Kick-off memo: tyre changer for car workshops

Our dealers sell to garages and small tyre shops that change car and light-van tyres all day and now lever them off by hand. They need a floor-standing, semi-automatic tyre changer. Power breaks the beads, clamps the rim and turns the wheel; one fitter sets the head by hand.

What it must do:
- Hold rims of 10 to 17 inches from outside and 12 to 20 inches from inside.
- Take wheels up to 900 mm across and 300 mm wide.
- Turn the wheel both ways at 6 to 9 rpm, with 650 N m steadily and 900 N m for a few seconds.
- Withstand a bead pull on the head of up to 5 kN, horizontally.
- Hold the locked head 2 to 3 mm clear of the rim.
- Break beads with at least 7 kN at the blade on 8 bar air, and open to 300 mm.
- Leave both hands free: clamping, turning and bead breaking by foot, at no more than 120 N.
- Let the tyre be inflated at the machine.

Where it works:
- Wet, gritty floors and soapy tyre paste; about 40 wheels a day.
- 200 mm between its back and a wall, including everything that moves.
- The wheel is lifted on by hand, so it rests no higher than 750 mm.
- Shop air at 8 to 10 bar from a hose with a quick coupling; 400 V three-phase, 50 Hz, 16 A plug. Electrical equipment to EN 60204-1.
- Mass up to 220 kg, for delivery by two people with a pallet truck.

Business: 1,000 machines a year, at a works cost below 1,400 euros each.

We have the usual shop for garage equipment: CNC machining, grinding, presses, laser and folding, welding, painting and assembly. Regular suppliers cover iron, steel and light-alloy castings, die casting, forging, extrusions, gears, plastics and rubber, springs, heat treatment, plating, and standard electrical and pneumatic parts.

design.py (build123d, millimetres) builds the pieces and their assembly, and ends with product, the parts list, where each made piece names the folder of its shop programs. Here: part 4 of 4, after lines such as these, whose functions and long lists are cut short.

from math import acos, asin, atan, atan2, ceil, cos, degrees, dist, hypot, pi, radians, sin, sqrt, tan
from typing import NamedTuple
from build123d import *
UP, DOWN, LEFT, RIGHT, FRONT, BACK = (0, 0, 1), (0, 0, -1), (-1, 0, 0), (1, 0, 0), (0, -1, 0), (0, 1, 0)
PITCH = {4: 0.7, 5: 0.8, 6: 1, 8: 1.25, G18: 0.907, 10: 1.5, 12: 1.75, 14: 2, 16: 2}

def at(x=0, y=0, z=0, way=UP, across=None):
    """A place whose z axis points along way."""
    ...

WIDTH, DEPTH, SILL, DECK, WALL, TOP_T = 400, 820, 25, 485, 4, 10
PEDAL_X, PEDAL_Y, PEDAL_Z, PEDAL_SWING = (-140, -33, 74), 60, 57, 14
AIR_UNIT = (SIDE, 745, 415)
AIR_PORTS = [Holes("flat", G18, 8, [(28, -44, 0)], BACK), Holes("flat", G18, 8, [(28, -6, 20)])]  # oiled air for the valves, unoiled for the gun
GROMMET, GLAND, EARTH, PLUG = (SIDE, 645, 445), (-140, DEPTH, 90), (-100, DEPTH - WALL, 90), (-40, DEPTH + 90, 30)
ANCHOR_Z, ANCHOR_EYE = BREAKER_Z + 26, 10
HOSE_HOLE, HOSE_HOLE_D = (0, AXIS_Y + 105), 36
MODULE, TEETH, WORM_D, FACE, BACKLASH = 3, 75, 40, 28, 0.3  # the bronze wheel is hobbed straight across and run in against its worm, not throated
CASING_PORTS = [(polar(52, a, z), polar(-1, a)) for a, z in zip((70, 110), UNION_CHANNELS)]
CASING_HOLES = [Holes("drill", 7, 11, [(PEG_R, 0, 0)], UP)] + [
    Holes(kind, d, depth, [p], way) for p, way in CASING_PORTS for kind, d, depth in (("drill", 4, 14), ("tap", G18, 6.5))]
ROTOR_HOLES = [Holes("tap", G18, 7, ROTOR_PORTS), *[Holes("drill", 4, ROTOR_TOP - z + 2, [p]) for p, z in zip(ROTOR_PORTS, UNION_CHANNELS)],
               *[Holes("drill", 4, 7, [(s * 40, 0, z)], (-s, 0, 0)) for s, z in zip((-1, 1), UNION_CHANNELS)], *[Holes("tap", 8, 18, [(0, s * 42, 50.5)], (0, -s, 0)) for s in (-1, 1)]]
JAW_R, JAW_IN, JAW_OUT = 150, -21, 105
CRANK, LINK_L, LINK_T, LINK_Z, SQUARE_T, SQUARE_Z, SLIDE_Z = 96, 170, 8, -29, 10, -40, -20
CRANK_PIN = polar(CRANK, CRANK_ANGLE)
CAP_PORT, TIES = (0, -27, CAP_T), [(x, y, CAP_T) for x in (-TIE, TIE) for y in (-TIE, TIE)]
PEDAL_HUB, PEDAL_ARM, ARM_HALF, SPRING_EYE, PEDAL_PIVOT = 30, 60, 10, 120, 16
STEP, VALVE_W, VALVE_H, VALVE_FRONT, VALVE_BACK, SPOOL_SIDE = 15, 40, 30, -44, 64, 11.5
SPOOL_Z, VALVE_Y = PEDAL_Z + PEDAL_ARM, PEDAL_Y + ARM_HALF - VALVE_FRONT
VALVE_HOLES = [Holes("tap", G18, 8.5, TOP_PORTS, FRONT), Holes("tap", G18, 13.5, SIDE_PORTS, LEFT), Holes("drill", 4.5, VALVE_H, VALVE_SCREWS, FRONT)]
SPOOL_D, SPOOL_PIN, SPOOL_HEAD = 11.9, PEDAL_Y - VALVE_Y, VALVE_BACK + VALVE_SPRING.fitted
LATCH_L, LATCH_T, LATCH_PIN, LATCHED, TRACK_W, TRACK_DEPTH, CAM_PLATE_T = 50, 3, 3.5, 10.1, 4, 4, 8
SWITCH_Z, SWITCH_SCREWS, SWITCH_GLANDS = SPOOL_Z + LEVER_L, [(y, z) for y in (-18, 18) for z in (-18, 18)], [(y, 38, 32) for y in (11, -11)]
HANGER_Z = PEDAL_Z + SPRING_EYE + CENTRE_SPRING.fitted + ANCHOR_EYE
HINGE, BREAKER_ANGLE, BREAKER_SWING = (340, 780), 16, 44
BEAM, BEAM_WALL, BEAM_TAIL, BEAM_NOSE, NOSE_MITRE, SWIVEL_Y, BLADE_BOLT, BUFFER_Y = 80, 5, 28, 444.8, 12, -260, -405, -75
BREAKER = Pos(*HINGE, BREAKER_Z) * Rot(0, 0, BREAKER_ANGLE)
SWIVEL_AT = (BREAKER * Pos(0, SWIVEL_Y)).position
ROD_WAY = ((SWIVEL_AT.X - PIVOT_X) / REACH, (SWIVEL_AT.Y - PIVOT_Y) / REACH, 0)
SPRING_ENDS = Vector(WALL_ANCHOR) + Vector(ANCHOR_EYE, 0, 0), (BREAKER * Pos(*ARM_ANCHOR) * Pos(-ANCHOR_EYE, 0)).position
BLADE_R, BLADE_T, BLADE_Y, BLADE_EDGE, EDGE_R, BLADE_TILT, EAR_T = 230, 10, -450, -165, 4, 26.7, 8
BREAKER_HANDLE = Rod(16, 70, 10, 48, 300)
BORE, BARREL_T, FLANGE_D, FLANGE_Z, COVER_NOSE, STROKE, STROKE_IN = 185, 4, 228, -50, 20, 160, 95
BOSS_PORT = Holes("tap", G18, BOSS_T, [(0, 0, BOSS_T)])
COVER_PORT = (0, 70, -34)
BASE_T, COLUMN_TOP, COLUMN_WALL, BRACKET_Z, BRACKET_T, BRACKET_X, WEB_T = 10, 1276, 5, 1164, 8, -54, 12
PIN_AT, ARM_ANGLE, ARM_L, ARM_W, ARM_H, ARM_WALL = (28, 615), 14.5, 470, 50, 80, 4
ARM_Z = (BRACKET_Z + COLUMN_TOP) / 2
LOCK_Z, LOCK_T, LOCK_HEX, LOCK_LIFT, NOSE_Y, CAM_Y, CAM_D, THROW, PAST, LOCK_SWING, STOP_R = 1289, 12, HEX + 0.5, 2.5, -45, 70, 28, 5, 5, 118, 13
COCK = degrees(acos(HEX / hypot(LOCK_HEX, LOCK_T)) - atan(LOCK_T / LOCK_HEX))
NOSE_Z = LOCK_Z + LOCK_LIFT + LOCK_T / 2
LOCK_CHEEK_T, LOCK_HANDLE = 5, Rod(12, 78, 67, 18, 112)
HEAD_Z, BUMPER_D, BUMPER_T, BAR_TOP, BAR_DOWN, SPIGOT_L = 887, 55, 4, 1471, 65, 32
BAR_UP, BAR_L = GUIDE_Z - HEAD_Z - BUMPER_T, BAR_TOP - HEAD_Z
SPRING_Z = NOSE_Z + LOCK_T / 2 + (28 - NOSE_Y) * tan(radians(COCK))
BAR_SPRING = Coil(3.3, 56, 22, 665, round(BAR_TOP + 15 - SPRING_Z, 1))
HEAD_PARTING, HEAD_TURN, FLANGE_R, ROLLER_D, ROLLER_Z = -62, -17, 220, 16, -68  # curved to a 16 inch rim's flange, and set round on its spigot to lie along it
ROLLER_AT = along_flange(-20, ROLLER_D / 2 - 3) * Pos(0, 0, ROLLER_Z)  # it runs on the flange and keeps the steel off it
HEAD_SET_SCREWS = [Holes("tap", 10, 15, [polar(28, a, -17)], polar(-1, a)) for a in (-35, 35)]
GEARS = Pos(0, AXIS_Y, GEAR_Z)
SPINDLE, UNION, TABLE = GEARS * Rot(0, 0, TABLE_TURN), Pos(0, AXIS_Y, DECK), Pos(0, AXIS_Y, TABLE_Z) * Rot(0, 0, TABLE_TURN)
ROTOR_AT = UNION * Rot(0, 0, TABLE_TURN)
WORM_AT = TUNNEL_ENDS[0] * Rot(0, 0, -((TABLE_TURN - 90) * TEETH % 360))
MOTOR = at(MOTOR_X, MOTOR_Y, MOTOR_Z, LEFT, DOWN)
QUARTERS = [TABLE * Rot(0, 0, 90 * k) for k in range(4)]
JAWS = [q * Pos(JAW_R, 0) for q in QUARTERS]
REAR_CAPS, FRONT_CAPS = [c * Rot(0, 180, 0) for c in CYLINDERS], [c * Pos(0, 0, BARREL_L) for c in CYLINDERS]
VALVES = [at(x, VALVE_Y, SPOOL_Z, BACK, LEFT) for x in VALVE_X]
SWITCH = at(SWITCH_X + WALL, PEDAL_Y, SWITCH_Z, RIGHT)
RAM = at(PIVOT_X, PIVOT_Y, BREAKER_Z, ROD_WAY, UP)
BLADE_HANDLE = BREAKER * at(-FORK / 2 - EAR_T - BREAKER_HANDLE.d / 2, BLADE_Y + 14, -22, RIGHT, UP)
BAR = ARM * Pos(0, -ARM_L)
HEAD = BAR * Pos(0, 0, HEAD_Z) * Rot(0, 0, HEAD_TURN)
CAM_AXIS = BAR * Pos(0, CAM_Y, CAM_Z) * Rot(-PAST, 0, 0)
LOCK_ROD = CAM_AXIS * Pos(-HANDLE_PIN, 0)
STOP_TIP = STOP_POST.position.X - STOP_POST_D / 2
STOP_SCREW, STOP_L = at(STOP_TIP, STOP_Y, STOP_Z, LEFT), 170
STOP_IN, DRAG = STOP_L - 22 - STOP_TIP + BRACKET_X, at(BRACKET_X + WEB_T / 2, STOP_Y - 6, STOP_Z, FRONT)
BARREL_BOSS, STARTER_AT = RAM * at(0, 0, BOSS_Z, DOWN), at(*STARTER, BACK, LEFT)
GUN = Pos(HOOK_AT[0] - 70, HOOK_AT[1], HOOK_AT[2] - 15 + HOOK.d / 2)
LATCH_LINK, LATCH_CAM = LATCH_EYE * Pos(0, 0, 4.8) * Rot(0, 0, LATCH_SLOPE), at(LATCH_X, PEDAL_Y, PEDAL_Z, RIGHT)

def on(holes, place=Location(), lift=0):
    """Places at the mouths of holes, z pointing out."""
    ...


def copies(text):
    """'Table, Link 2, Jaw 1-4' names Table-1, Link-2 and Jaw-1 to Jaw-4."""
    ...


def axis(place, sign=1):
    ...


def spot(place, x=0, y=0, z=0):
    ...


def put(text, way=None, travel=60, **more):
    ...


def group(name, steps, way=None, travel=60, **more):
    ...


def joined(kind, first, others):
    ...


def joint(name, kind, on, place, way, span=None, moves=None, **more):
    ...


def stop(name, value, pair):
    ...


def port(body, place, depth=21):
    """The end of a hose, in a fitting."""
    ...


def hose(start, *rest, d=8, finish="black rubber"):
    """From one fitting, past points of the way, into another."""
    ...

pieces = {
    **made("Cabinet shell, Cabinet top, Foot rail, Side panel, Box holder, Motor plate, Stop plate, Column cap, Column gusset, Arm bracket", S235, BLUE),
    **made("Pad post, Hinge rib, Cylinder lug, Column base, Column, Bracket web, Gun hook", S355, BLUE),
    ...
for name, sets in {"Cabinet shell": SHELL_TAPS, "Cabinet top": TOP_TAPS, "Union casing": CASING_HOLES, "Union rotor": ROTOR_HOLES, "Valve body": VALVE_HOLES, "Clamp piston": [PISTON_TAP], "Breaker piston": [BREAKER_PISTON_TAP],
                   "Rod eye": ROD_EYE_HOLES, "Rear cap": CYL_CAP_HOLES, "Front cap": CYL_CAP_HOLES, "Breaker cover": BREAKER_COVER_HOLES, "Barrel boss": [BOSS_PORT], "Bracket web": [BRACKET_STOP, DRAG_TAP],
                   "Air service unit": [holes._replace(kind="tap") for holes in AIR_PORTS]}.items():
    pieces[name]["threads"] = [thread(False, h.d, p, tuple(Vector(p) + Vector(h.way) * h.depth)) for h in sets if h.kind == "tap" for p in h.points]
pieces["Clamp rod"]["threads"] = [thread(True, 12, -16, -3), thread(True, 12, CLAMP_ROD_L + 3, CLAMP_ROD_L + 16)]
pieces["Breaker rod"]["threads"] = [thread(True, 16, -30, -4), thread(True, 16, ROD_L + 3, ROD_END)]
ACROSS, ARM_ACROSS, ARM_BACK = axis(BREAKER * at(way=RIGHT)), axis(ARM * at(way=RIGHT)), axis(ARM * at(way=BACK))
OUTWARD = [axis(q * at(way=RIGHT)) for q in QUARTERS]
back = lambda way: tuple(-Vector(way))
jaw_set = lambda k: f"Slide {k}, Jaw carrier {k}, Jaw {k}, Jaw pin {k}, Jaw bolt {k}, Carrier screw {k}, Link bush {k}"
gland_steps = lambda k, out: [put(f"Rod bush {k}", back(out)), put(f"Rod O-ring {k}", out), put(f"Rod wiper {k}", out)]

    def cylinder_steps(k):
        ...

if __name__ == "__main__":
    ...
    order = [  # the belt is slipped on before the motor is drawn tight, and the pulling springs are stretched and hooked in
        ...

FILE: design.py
        *group("breaker arm", [put("Breaker arm"), put("Rod swivel", UP, 90), put("Spring anchor 2", back(ACROSS)), put("Blade spacer", ACROSS, 100),
                               *group("blade", [put("Blade"), put("Blade ear 1-2", axis(BREAKER * at(way=BACK))), put("Blade handle", back(ACROSS)), put("Blade grip", axis(BLADE_HANDLE * BREAKER_HANDLE.tip()), 90)], axis(BREAKER * at(way=FRONT)), 100),
                               put("Blade washer 1", ACROSS), put("Blade screw", ACROSS, 140), put("Blade washer 2", back(ACROSS)), put("Blade nut", back(ACROSS)), put("Arm plug", axis(BREAKER * at(way=BACK)))], ACROSS, 150),
        put("Hinge pin", UP, 110), put("Hinge washer", DOWN), put("Hinge bolt", DOWN), put("Arm spring", BACK, 20),
        *group("breaker cylinder", [
            put("Breaker cover"), put("Breaker O-ring 1", back(ROD_WAY)), *gland_steps(3, ROD_WAY), put("Breaker fitting", ROD_WAY),
            *group("breaker piston", [put("Breaker piston"), put("Piston lip seal 1", ROD_WAY), put("Piston lip seal 2", back(ROD_WAY)), put("Breaker guide band", in_place="wound"), put("Breaker rod", ROD_WAY)], back(ROD_WAY), 500),
            *group("breaker barrel", [put("Breaker barrel"), put("Barrel boss", back(ROD_WAY))], back(ROD_WAY), 280), put("Flange screw 1-12", back(ROD_WAY)), put("Breaker elbow", back(ROD_WAY))], path=[tuple(Vector(ROD_WAY) * -400), (-400, 0, 0)]),
        put("Pivot pin 1", DOWN, 220), put("Pivot screw 1", DOWN, 220), *[put(name, path=[(0, 0, 100), (-420, 0, 0)]) for name in ("Pivot pin 2", "Pivot screw 2")],
        put("Rod washer", ROD_WAY), put("Rod nut", ROD_WAY),
        *group("union", [put("Union casing"), *[put(f"Casing fitting {k + 1}", back(way)) for k, (_, way) in enumerate(CASING_PORTS)]], UP, 160),
        *group("rotor", [put("Union rotor"), put("Union O-ring 1-3", DOWN), put("Rotor tee 1-2", UP)], UP, 160), put("Rotor set screw 1", OUTWARD[3]), put("Rotor set screw 2", OUTWARD[1]), put("Shaft key 3", OUTWARD[0]), put("Shaft key 4", OUTWARD[2]),
        *group("table", [
            put("Table"), put("Table hub", DOWN),
            *[step for k, pin in ((1, "Barrel cross pin"), (3, "Rod cross pin")) for step in group(f"slide {k}", [put(f"Slide {k}"), put(f"Slide cheek {k}-{k + 1}", DOWN), put(pin, OUTWARD[1], 200)], DOWN)],
            put("Slide 2, Slide 4", DOWN), put("Jaw carrier 1-4", UP), put("Carrier screw 1-4", DOWN), put("Jaw pin 1-4", UP), put("Jaw 1-4", UP), put("Link 1-4", DOWN),
            *group("square plate", [put("Square plate"), put("Link pin 1-4", UP)], DOWN), put("Hub circlip", DOWN), put("Link bush 1-4", DOWN), put("Jaw bolt 1-4", DOWN, 70),
            *group("cylinder 1", cylinder_steps(1), OUTWARD[3]), *group("cylinder 2", cylinder_steps(2), OUTWARD[1]),
            put("Cross pin circlip 1", OUTWARD[1]), put("Cross pin circlip 2", OUTWARD[3]), put("Cross pin circlip 3", OUTWARD[3]), put("Cross pin circlip 4", OUTWARD[1])], UP, 120),
        put("Table washer", UP), put("Table bolt", UP), put("Centre cap", UP),

        *group("column", [put("Column base"), put("Column", UP), put("Column gusset", FRONT), put("Arm bracket 1-2", FRONT), put("Bracket web", LEFT), put("Column cap", UP), put("Gun hook", LEFT)], UP), put("Column washer 1-4", UP), put("Column bolt 1-4", UP),
        *group("swing arm", [put("Arm beam"), put("Arm sleeve", ARM_BACK), put("Bar guide", back(ARM_BACK)), put("Lock keeper", back(ARM_BACK)), put("Stop post", back(ARM_ACROSS)), put("Lock cheek 1-2", UP), put("Arm pin", UP, 120)], back(ARM_BACK), 150),
        put("Arm pin washer 1", DOWN), put("Arm pin bolt 1", DOWN), put("Arm pin washer 2", UP), put("Arm pin bolt 2", UP),
        *group("stop screw", [put("Stop screw"), put("Stop knob", LEFT)], LEFT, 100), put("Drag screw, Drag tip", FRONT),
        put("Eccentric", UP), put("Eccentric stop pin", ARM_ACROSS), *group("lock handle", [put("Lock handle"), put("Lock grip", axis(LOCK_ROD * LOCK_HANDLE.tip()), 90)], ARM_ACROSS, 80),
        put("Eccentric pin", axis(CAM_AXIS * at(way=BACK))), *group("lock plate", [put("Lock plate"), put("Setting screw", UP), put("Setting nut 2", DOWN)], UP),
        put("Setting nut 1", DOWN), put("Lock cover", UP, 80), put("Lock cover screw 1-2", UP, 70),
        *group("bar", [put("Hexagon bar"), put("Bar stop pin", ARM_BACK)], UP, 480), put("Bar spring", UP, 180), put("Bar cap", UP), put("Bar cap screw", UP), put("Bar bumper", DOWN),
        *group("head", [put("Mounting head"), put("Head roller", DOWN), put("Roller screw", DOWN)], DOWN), put("Head screw", DOWN, 70), *[put(f"Head set screw {k + 1}", axis(on(holes, HEAD)[0])) for k, holes in enumerate(HEAD_SET_SCREWS)],
        put("Air service unit", RIGHT), put("Air unit screw 1-2", RIGHT), put("Supply fitting 1", FRONT, 20), put("Supply fitting 2", UP),
        put("Lubricant box", UP, 110), put("Inflating gun", path=[(0, 0, 20), (-60, 0, 0)]), put("Side panel", LEFT), put("Panel screw 1-4", LEFT), put("Mains plug", UP),
    ]

    via = lambda *points: [["frame", p, way] for p, way in points]
    tee_end = lambda body, place, s: port(body, place * at(0, 0, 15, (0, s, 0)), 23)
    supply, valve_tee = [port("frame", on(holes, Pos(AIR_UNIT))[0]) for holes in AIR_PORTS], on(VALVE_HOLES[0], VALVES[1])[1] * Rot(0, 0, 90)
    work_ports = [[port("frame", p) for p in on(VALVE_HOLES[1], v)] for v in VALVES]
    # The clamp hoses roll in loops as the cylinders travel: 270 long to the front caps, 420 to the rear ones, laid over the cross pin so that they can't drop onto the cabinet
    FRONT_LOOP = [("table", (-60, 60, -92), (-1, 0.4, -0.2)), ("jaw 1", (-205, 90, -105), (-0.2, 1, 0))]
    REAR_LOOP = [("table", (80, 85, -58), (1, 0.2, 0.5)), ("jaw 1", (215, 80, -17), RIGHT), ("jaw 1", (282, 104, -63), (0, 0.5, -1))]
    hoses = [
        hose(supply[0], *via((GROMMET, LEFT), ((150, 590, 440), FRONT), ((178, 470, 420), FRONT), ((178, 436, 250), DOWN), ((165, 400, 90), FRONT), ((140, 160, 140), FRONT)), tee_end("frame", valve_tee, 1)),
        hose(tee_end("frame", valve_tee, -1), *via(((-10, VALVE_Y + 12, 190), LEFT)), port("frame", on(VALVE_HOLES[0], VALVES[0])[1])),
        hose(supply[1], *via(((256, 770, 468), BACK), ((215, 845, 420), LEFT), ((-120, 850, 460), UP), ((-120, 715, 635), UP)), ["frame", spot(GUN, z=-215), DOWN], d=7),
        *[hose(work_ports[0][k], *via(((-100, 150, 175 - 12 * k), BACK), ((60, 186, 205 - 12 * k), RIGHT), ((168 + 10 * k, 245, 380), UP), ((90, 335 + 12 * k, 445), LEFT), ((8 - 16 * k, 300, 447), FRONT),
                                      ((8 - 16 * k, HOSE_HOLE[1], DECK - 5), UP)),
               port("frame", on(CASING_HOLES[2 + 2 * k], UNION)[0])) for k in (0, 1)],
        *[hose(tee_end("table", on(ROTOR_HOLES[0], ROTOR_AT)[k], s), *[port(body, TABLE * at(x, s * y, z, (u, s * v, w)), 0) for body, (x, y, z), (u, v, w) in loop], port("jaw 1", caps[s > 0] * Pos(CAP_PORT)))
          for k, (loop, caps) in enumerate(((FRONT_LOOP, FRONT_CAPS), (REAR_LOOP, REAR_CAPS))) for s in (-1, 1)],
        hose(work_ports[1][0], *via(((-5, 150, 112), BACK), ((-10, 410, 90), BACK), ((-170, 540, 200), BACK)), tee_end("cylinder", on(BOSS_PORT, BARREL_BOSS)[0], -1)),
        hose(work_ports[1][1], *via(((8, 170, 112), BACK), ((100, 410, 90), BACK), ((170, 470, 200), UP)), port("cylinder", RAM * Pos(COVER_PORT)))]
    wires = [  # 4 x 1.5 from the plug through the protection switch and the reversing switch to the motor, and the earth cores
        {"d": 9, "finish": "black rubber", "through": via((PLUG, LEFT), (spot(STARTER_AT, -22, -96, 30), UP))},
        {"d": 9, "finish": "black rubber", "through": via((spot(STARTER_AT, 22, -96, 30), DOWN), ((GLAND[0], DEPTH + 32, GLAND[2]), FRONT), (GLAND, FRONT), ((-160, 400, 60), FRONT), ((-120, 170, 150), FRONT), ((-95, 105, 220), FRONT), (spot(SWITCH, *SWITCH_GLANDS[0]), DOWN))},
        {"d": 8, "finish": "black rubber", "through": via((spot(SWITCH, *SWITCH_GLANDS[1]), UP), ((-65, 110, 240), BACK), (spot(MOTOR, 0, 124, -80), BACK))},
        {"d": 3, "finish": "#9ab81e plastic", "through": via(((GLAND[0], DEPTH - 12, GLAND[2]), FRONT), ((EARTH[0] + 22, DEPTH - 25, EARTH[2]), RIGHT), ((EARTH[0] + 18, DEPTH - WALL - 0.8, EARTH[2]), BACK))},
        {"d": 3, "finish": "#9ab81e plastic", "through": via(((EARTH[0] + 21, DEPTH - WALL - 0.8, EARTH[2]), FRONT), ((-150, 420, 100), FRONT), ((-140, 190, 200), UP), (spot(MOTOR, 0, 124, -50), BACK))}]
    ARM_SWING = 97
    product = {
        "name": "Swing-arm tyre changer", "yearly": 1000, "pieces": pieces, "order": order,
        "bodies": {name: copies(text) for name, text in {
            "frame": "Cabinet shell", "motor": "Motor shaft, Motor pulley, Pulley set screw", "worm": "Worm, Worm bearing cone 1-2, Pulley key, Worm pulley, Pulley washer, Pulley bolt",
            "table": "Output shaft, Shaft key 1-4, Worm wheel, Wheel spacer, Shaft bearing inner 1-2, Union rotor, Union O-ring 1-3, Rotor set screw 1-2, Rotor tee 1-2, Table, Table hub, Table washer, Table bolt, Centre cap, Hub circlip",
            "square plate": "Square plate, Link pin 1-4", **{f"link {k}": f"Link {k}" for k in (1, 2, 3, 4)}, "jaw 2": jaw_set(2), "jaw 4": jaw_set(4),
            "jaw 1": jaw_set(1) + ", Slide cheek 1-2, Barrel cross pin, Cross pin circlip 1-2, Clamp barrel 1-2, Rear cap 1-2, Front cap 1-2, Cap O-ring 1-4, Rod O-ring 1-2, Rod bush 1-2, Rod wiper 1-2, Cap fitting 1-4, Tie rod 1-8, Tie nut 1-16",
            "jaw 3": jaw_set(3) + ", Slide cheek 3-4, Rod cross pin, Cross pin circlip 3-4, Clamp piston 1-2, Piston O-ring 1-2, Clamp guide band 1-2, Clamp rod 1-2, Rod eye 1-2",
            "turn pedal": "Pedal 1", "clamp pedal": "Pedal 2, Latch screw, Latch washer, Latch wave washer, Latch nut", "latch": "Latch link, Latch pin", "breaker pedal": "Pedal 3",
            "clamp spool": "Spool 1, Spool pin 1, Spool washer 1, Spool screw 1", "breaker spool": "Spool 2, Spool pin 2, Spool washer 2, Spool screw 2", "switch": "Switch shaft, Switch lever, Lever screw, Lever pin",
            "breaker": "Breaker arm, Arm plug, Spring anchor 2", "blade": "Blade, Blade ear 1-2, Blade spacer, Blade washer 1-2, Blade screw, Blade nut, Blade handle, Blade grip", "swivel": "Rod swivel",
            "cylinder": "Breaker cover, Breaker barrel, Barrel boss, Flange screw 1-12, Breaker O-ring, Rod O-ring 3, Rod bush 3, Rod wiper 3, Breaker fitting, Breaker elbow",
            "breaker rod": "Breaker piston, Piston lip seal 1-2, Breaker guide band, Breaker rod, Rod washer, Rod nut",
            "stop screw": "Stop screw, Stop knob", "swing": "Arm beam, Arm sleeve, Bar guide, Stop post, Lock keeper, Setting screw, Setting nut 1-2, Lock cheek 1-2, Lock cover, Lock cover screw 1-2, Bar spring", "lock plate": "Lock plate",
            "lock": "Eccentric, Eccentric stop pin, Eccentric pin, Lock handle, Lock grip", "bar": "Hexagon bar, Bar stop pin, Bar cap, Bar cap screw, Bar bumper, Mounting head, Head screw, Head set screw 1-2, Roller screw",
            "roller": "Head roller"}.items()},
        # The piston rods and their eyes, the stop knob, and all screws and set screws without a lock nut on pieces that turn, slide or shake go in with thread locker
        "joins": [  # MIG welds
            *joined("weld", "Cabinet shell", "Cabinet top, Foot rail 1-2, Pad post, Box holder, Motor plate, Hinge rib 1-2, Cylinder lug 1-2"), *joined("weld", "Hinge rib 1-2", "Stop plate, Pad post"), *joined("weld", "Motor plate", "Cabinet top"),
            *joined("weld", "Column", "Column base, Column cap, Column gusset, Arm bracket 1-2, Gun hook"), *joined("weld", "Bracket web", "Arm bracket 1-2"), *joined("weld", "Column gusset", "Column base"), *joined("weld", "Arm beam", "Arm sleeve, Bar guide, Stop post, Lock cheek 1-2"),
            *joined("weld", "Bar guide", "Lock keeper"), *joined("weld", "Table", "Table hub"), *joined("weld", "Slide cheek 1-2", "Slide 1, Barrel cross pin"), *joined("weld", "Slide cheek 3-4", "Slide 3, Rod cross pin"),
            *joined("weld", "Foot rail", "Frame nut 1-2"), *joined("weld", "Pedal frame", "Switch bracket"), *joined("weld", "Blade ear 1-2", "Blade"), *joined("weld", "Blade ear 1", "Blade handle"),
            *joined("weld", "Link pin 1-4", "Square plate"), *joined("weld", "Breaker barrel", "Barrel boss"), *joined("snap", "Centre cap", "Table hub"), *joined("press", "Shaft bearing inner 1-2", "Output shaft"),
            *joined("press", "Worm bearing cone 1-2", "Worm"), *joined("press", "Eccentric", "Eccentric pin, Eccentric stop pin"),
            *[join for pair in ("Arm plug, Breaker arm", "Shaft seal, Seal cap", "Spool pin 1, Spool 1", "Spool pin 2, Spool 2", "Lever pin, Switch lever", "Blade grip, Blade handle", "Lock grip, Lock handle", "Bar stop pin, Hexagon bar", "Bar bumper, Hexagon bar",
                                "Casing peg, Cabinet top", "Latch pin, Latch link", *[f"Rod {seal} {k + 1}, {cap}" for seal in ("bush", "wiper") for k, cap in enumerate(("Front cap 1", "Front cap 2", "Breaker cover"))],
                                *[f"Jaw pin {k}, Jaw carrier {k}" for k in (1, 2, 3, 4)]) for join in joined("press", *pair.split(", "))],
            *joined("rests", "Lubricant box", "Box holder"), *joined("rests", "Inflating gun", "Gun hook")],
        "joints": [
            joint("motor", "hinge", "frame", spot(MOTOR), LEFT), joint("worm", "hinge", "frame", spot(WORM_AT), LEFT), joint("table", "hinge", "frame", spot(GEARS), UP),
            *[joint(f"jaw {k + 1}", "slide", "table", spot(j), OUTWARD[k], (JAW_IN, JAW_OUT)) for k, j in enumerate(JAWS)],
            joint("square plate", "hinge", "table", spot(TABLE, z=SQUARE_Z), UP), *[joint(f"link {k + 1}", "hinge", "square plate", spot(q, *CRANK_PIN[:2], LINK_Z), UP) for k, q in enumerate(QUARTERS)],
            joint("turn pedal", "hinge", "frame", (PEDAL_X[0], PEDAL_Y, PEDAL_Z), RIGHT, (-PEDAL_SWING, PEDAL_SWING)), joint("switch", "hinge", "frame", spot(SWITCH), RIGHT),
            joint("clamp pedal", "hinge", "frame", (PEDAL_X[1], PEDAL_Y, PEDAL_Z), RIGHT, (0, PEDAL_SWING)), joint("clamp spool", "slide", "frame", spot(VALVES[0]), FRONT, (0, STEP)),
            joint("breaker pedal", "hinge", "frame", (PEDAL_X[2], PEDAL_Y, PEDAL_Z), RIGHT, (0, PEDAL_SWING)), joint("breaker spool", "slide", "frame", spot(VALVES[1]), FRONT, (0, STEP)),
            joint("latch", "hinge", "clamp pedal", spot(LATCH_LINK), RIGHT, holds_by=copies("Latch wave washer, Latch link")),
            joint("blade", "hinge", "breaker", spot(BREAKER, y=BLADE_BOLT), back(ACROSS), (0, BLADE_TILT), after={"breaker rod": 0, "breaker": 10}, holds_by="hand"),
            joint("breaker", "hinge", "frame", spot(BREAKER), UP, (0, BREAKER_SWING), after={"breaker rod": STROKE - STROKE_IN}), joint("cylinder", "hinge", "frame", spot(RAM), UP),
            # The swivel turns in the arm (see the loop) and the rod slides through it; the rod pulls the arm only once its washer meets the swivel
            joint("breaker rod", "slide", "cylinder", spot(RAM), ROD_WAY, (-STROKE_IN, STROKE - STROKE_IN), after={"breaker": 0}), joint("swivel", "slide", "breaker rod", tuple(SWIVEL_AT), ROD_WAY, (-STROKE, STROKE)),
            joint("swing", "hinge", "frame", (*PIN_AT, ARM_Z), UP, (0, ARM_SWING)), joint("stop screw", "screw", "frame", spot(STOP_SCREW), LEFT, (-360 * STOP_IN / PITCH[12], 360 * ceil((STOP_TIP - BRACKET_X) / PITCH[12])), pitch=PITCH[12],
                  comes_out=True, after={"swing": ARM_SWING}, holds_by=copies("Drag tip, Stop screw")),
            joint("lock", "hinge", "swing", spot(CAM_AXIS), ARM_ACROSS, (0, LOCK_SWING)),
            joint("lock plate", "turn-slide", "swing", spot(BAR, 0, NOSE_Y, NOSE_Z), UP, {"slide": (-LOCK_LIFT, 0), "turn": (-COCK, 0)}, about=ARM_ACROSS),
            joint("bar", "slide", "swing", spot(BAR, z=ARM_Z), UP, (-BAR_DOWN, BAR_UP), after={"lock": LOCK_SWING}, holds_by=copies("Lock plate, Hexagon bar")), joint("roller", "hinge", "bar", spot(HEAD * ROLLER_AT), UP)],
        "loops": [*[{"between": [f"link {k + 1}", f"jaw {k + 1}"], "at": spot(j, z=LINK_Z), "axis": UP} for k, j in enumerate(JAWS)], {"between": ["swivel", "breaker"], "at": tuple(SWIVEL_AT), "axis": UP},
                  *[{"between": [f"{a} pedal", b], "at": (x, PEDAL_Y, SPOOL_Z), "axis": RIGHT, "type": "slot", "along": UP} for a, b, x in zip(("turn", "clamp", "breaker"), ("switch", "clamp spool", "breaker spool"), PEDAL_X)]],
        "couples": [{"follows": "worm", "drive": "motor", "between": copies("Worm pulley, Motor pulley"), "belt": "V-belt-1"}, {"follows": "table", "drive": "worm", "ratio": -1 / TEETH, "between": copies("Worm wheel, Worm")}],
        "followers": [{"joint": "latch", "between": copies("Latch pin, Latch cam"), "pushed": True}, *[{"joint": f"lock plate.{way}", "between": copies("Lock plate, Eccentric"), "toward": -1} for way in ("slide", "turn")]],

        "stops": [stop("jaw 1", JAW_IN, "Clamp piston, Rear cap"), stop("jaw 1", JAW_OUT, "Clamp piston, Front cap"), stop("turn pedal", -PEDAL_SWING, "Pedal 1, Cabinet shell"),
                  *[stop(f"{a} pedal", PEDAL_SWING, f"Pedal {k + 1}, Cabinet shell") for k, a in enumerate(("turn", "clamp", "breaker"))], stop("clamp pedal", 0, "Pedal 2, Valve body 1"), stop("breaker pedal", 0, "Pedal 3, Valve body 2"),
                  *[stop("blade", a, "Blade, Breaker arm") for a in (0, BLADE_TILT)], stop("breaker", 0, "Breaker arm, Arm buffer"), stop("breaker", BREAKER_SWING, "Rod swivel, Rod washer"), stop("breaker rod", -STROKE_IN, "Breaker piston, Breaker barrel"),
                  stop("breaker rod", STROKE - STROKE_IN, "Breaker piston, Breaker cover"), stop("swing", 0, "Stop post, Stop screw"), stop("swing", ARM_SWING, "Arm beam, Column"),
                  stop("stop screw", -360 * STOP_IN / PITCH[12], "Stop knob, Bracket web"),
                  *[stop("lock", a, "Eccentric stop pin, Lock cheek 2") for a in (0, LOCK_SWING)], stop("bar", -BAR_DOWN, "Bar stop pin, Lock plate"), stop("bar", BAR_UP, "Bar bumper, Bar guide")],
        "springs": [{"copy": "Bar spring-1", "from": ["lock plate", spot(BAR, z=SPRING_Z)], "to": ["bar", spot(BAR, z=SPRING_Z + BAR_SPRING.fitted)]},
                    *[{"copy": f"Valve spring-{k + 1}", "from": ["frame", spot(VALVES[k], z=VALVE_BACK)], "to": [f"{a} spool", spot(VALVES[k], z=SPOOL_HEAD)]} for k, a in enumerate(("clamp", "breaker"))],
                    {"copy": "Centring spring-1", "from": ["turn pedal", (PEDAL_X[0], PEDAL_Y, PEDAL_Z + SPRING_EYE)], "to": ["frame", (PEDAL_X[0], PEDAL_Y, HANGER_Z - ANCHOR_EYE)]},
                    {"copy": "Arm spring-1", "from": ["frame", tuple(SPRING_ENDS[0])], "to": ["breaker", tuple(SPRING_ENDS[1])]}],
        "cables": hoses + wires,
        "carries": [{"on": copies("Jaw carrier 1-4"), "newtons": 600}],
        "spec": {"volts": 400, "watts": 1100, "mates": [["Valve body-1", "G1/8"]],
                 "loads": [{"joint": "table", "newton_metres": 1078}, {"in": "Clamp barrel-1", "bar": 10}, {"in": "Breaker barrel-1", "bar": 10},
                           {"on": "Mounting head-1", "newtons": 5000, "way": FRONT, "at": spot(HEAD, z=HEAD_PARTING)}, {"joint": "breaker pedal", "newtons": 1000}],
                 "flows": [{"of": "air", "bar": 10, "in": spot(VALVES[k], 0, 12, 0), "out": spot(VALVES[k], 17, 0, STEP), "open": {name: down}, "shut": {name: 0}, "bore": 3}
                           for k, (name, down) in enumerate((("clamp pedal", LATCHED), ("breaker pedal", PEDAL_SWING)))]},

        "show": [{"move": {"breaker": 20, "breaker rod": 0, "blade": 12}, "seconds": 0.6}, {"move": {"breaker pedal": PEDAL_SWING}, "seconds": 0.2}, {"move": {"breaker rod": -STROKE_IN, "breaker": 0, "blade": 0}, "seconds": 0.7},
                 {"move": {"breaker pedal": 0, "breaker rod": 0, "breaker": 0}, "seconds": 0.4}, {"move": {"lock": LOCK_SWING}, "seconds": 0.3}, {"move": {"bar": 200, "swing": 30}, "seconds": 0.6},
                 {"move": {"clamp pedal": PEDAL_SWING, "jaw 1": JAW_OUT, "stop screw": -3720}, "seconds": 0.6}, {"move": {"clamp pedal": LATCHED}, "seconds": 0.2},
                 {"move": {"clamp pedal": PEDAL_SWING}, "seconds": 0.2}, {"move": {"clamp pedal": 0, "jaw 1": 60}, "seconds": 0.4},
                 {"move": {"bar": 0, "swing": 14}, "seconds": 0.6}, {"move": {"lock": 0}, "seconds": 0.3}, {"move": {"turn pedal": PEDAL_SWING}, "seconds": 0.2}, {"move": {"motor": 18000}, "seconds": 1.7, "steady": True}],
    }
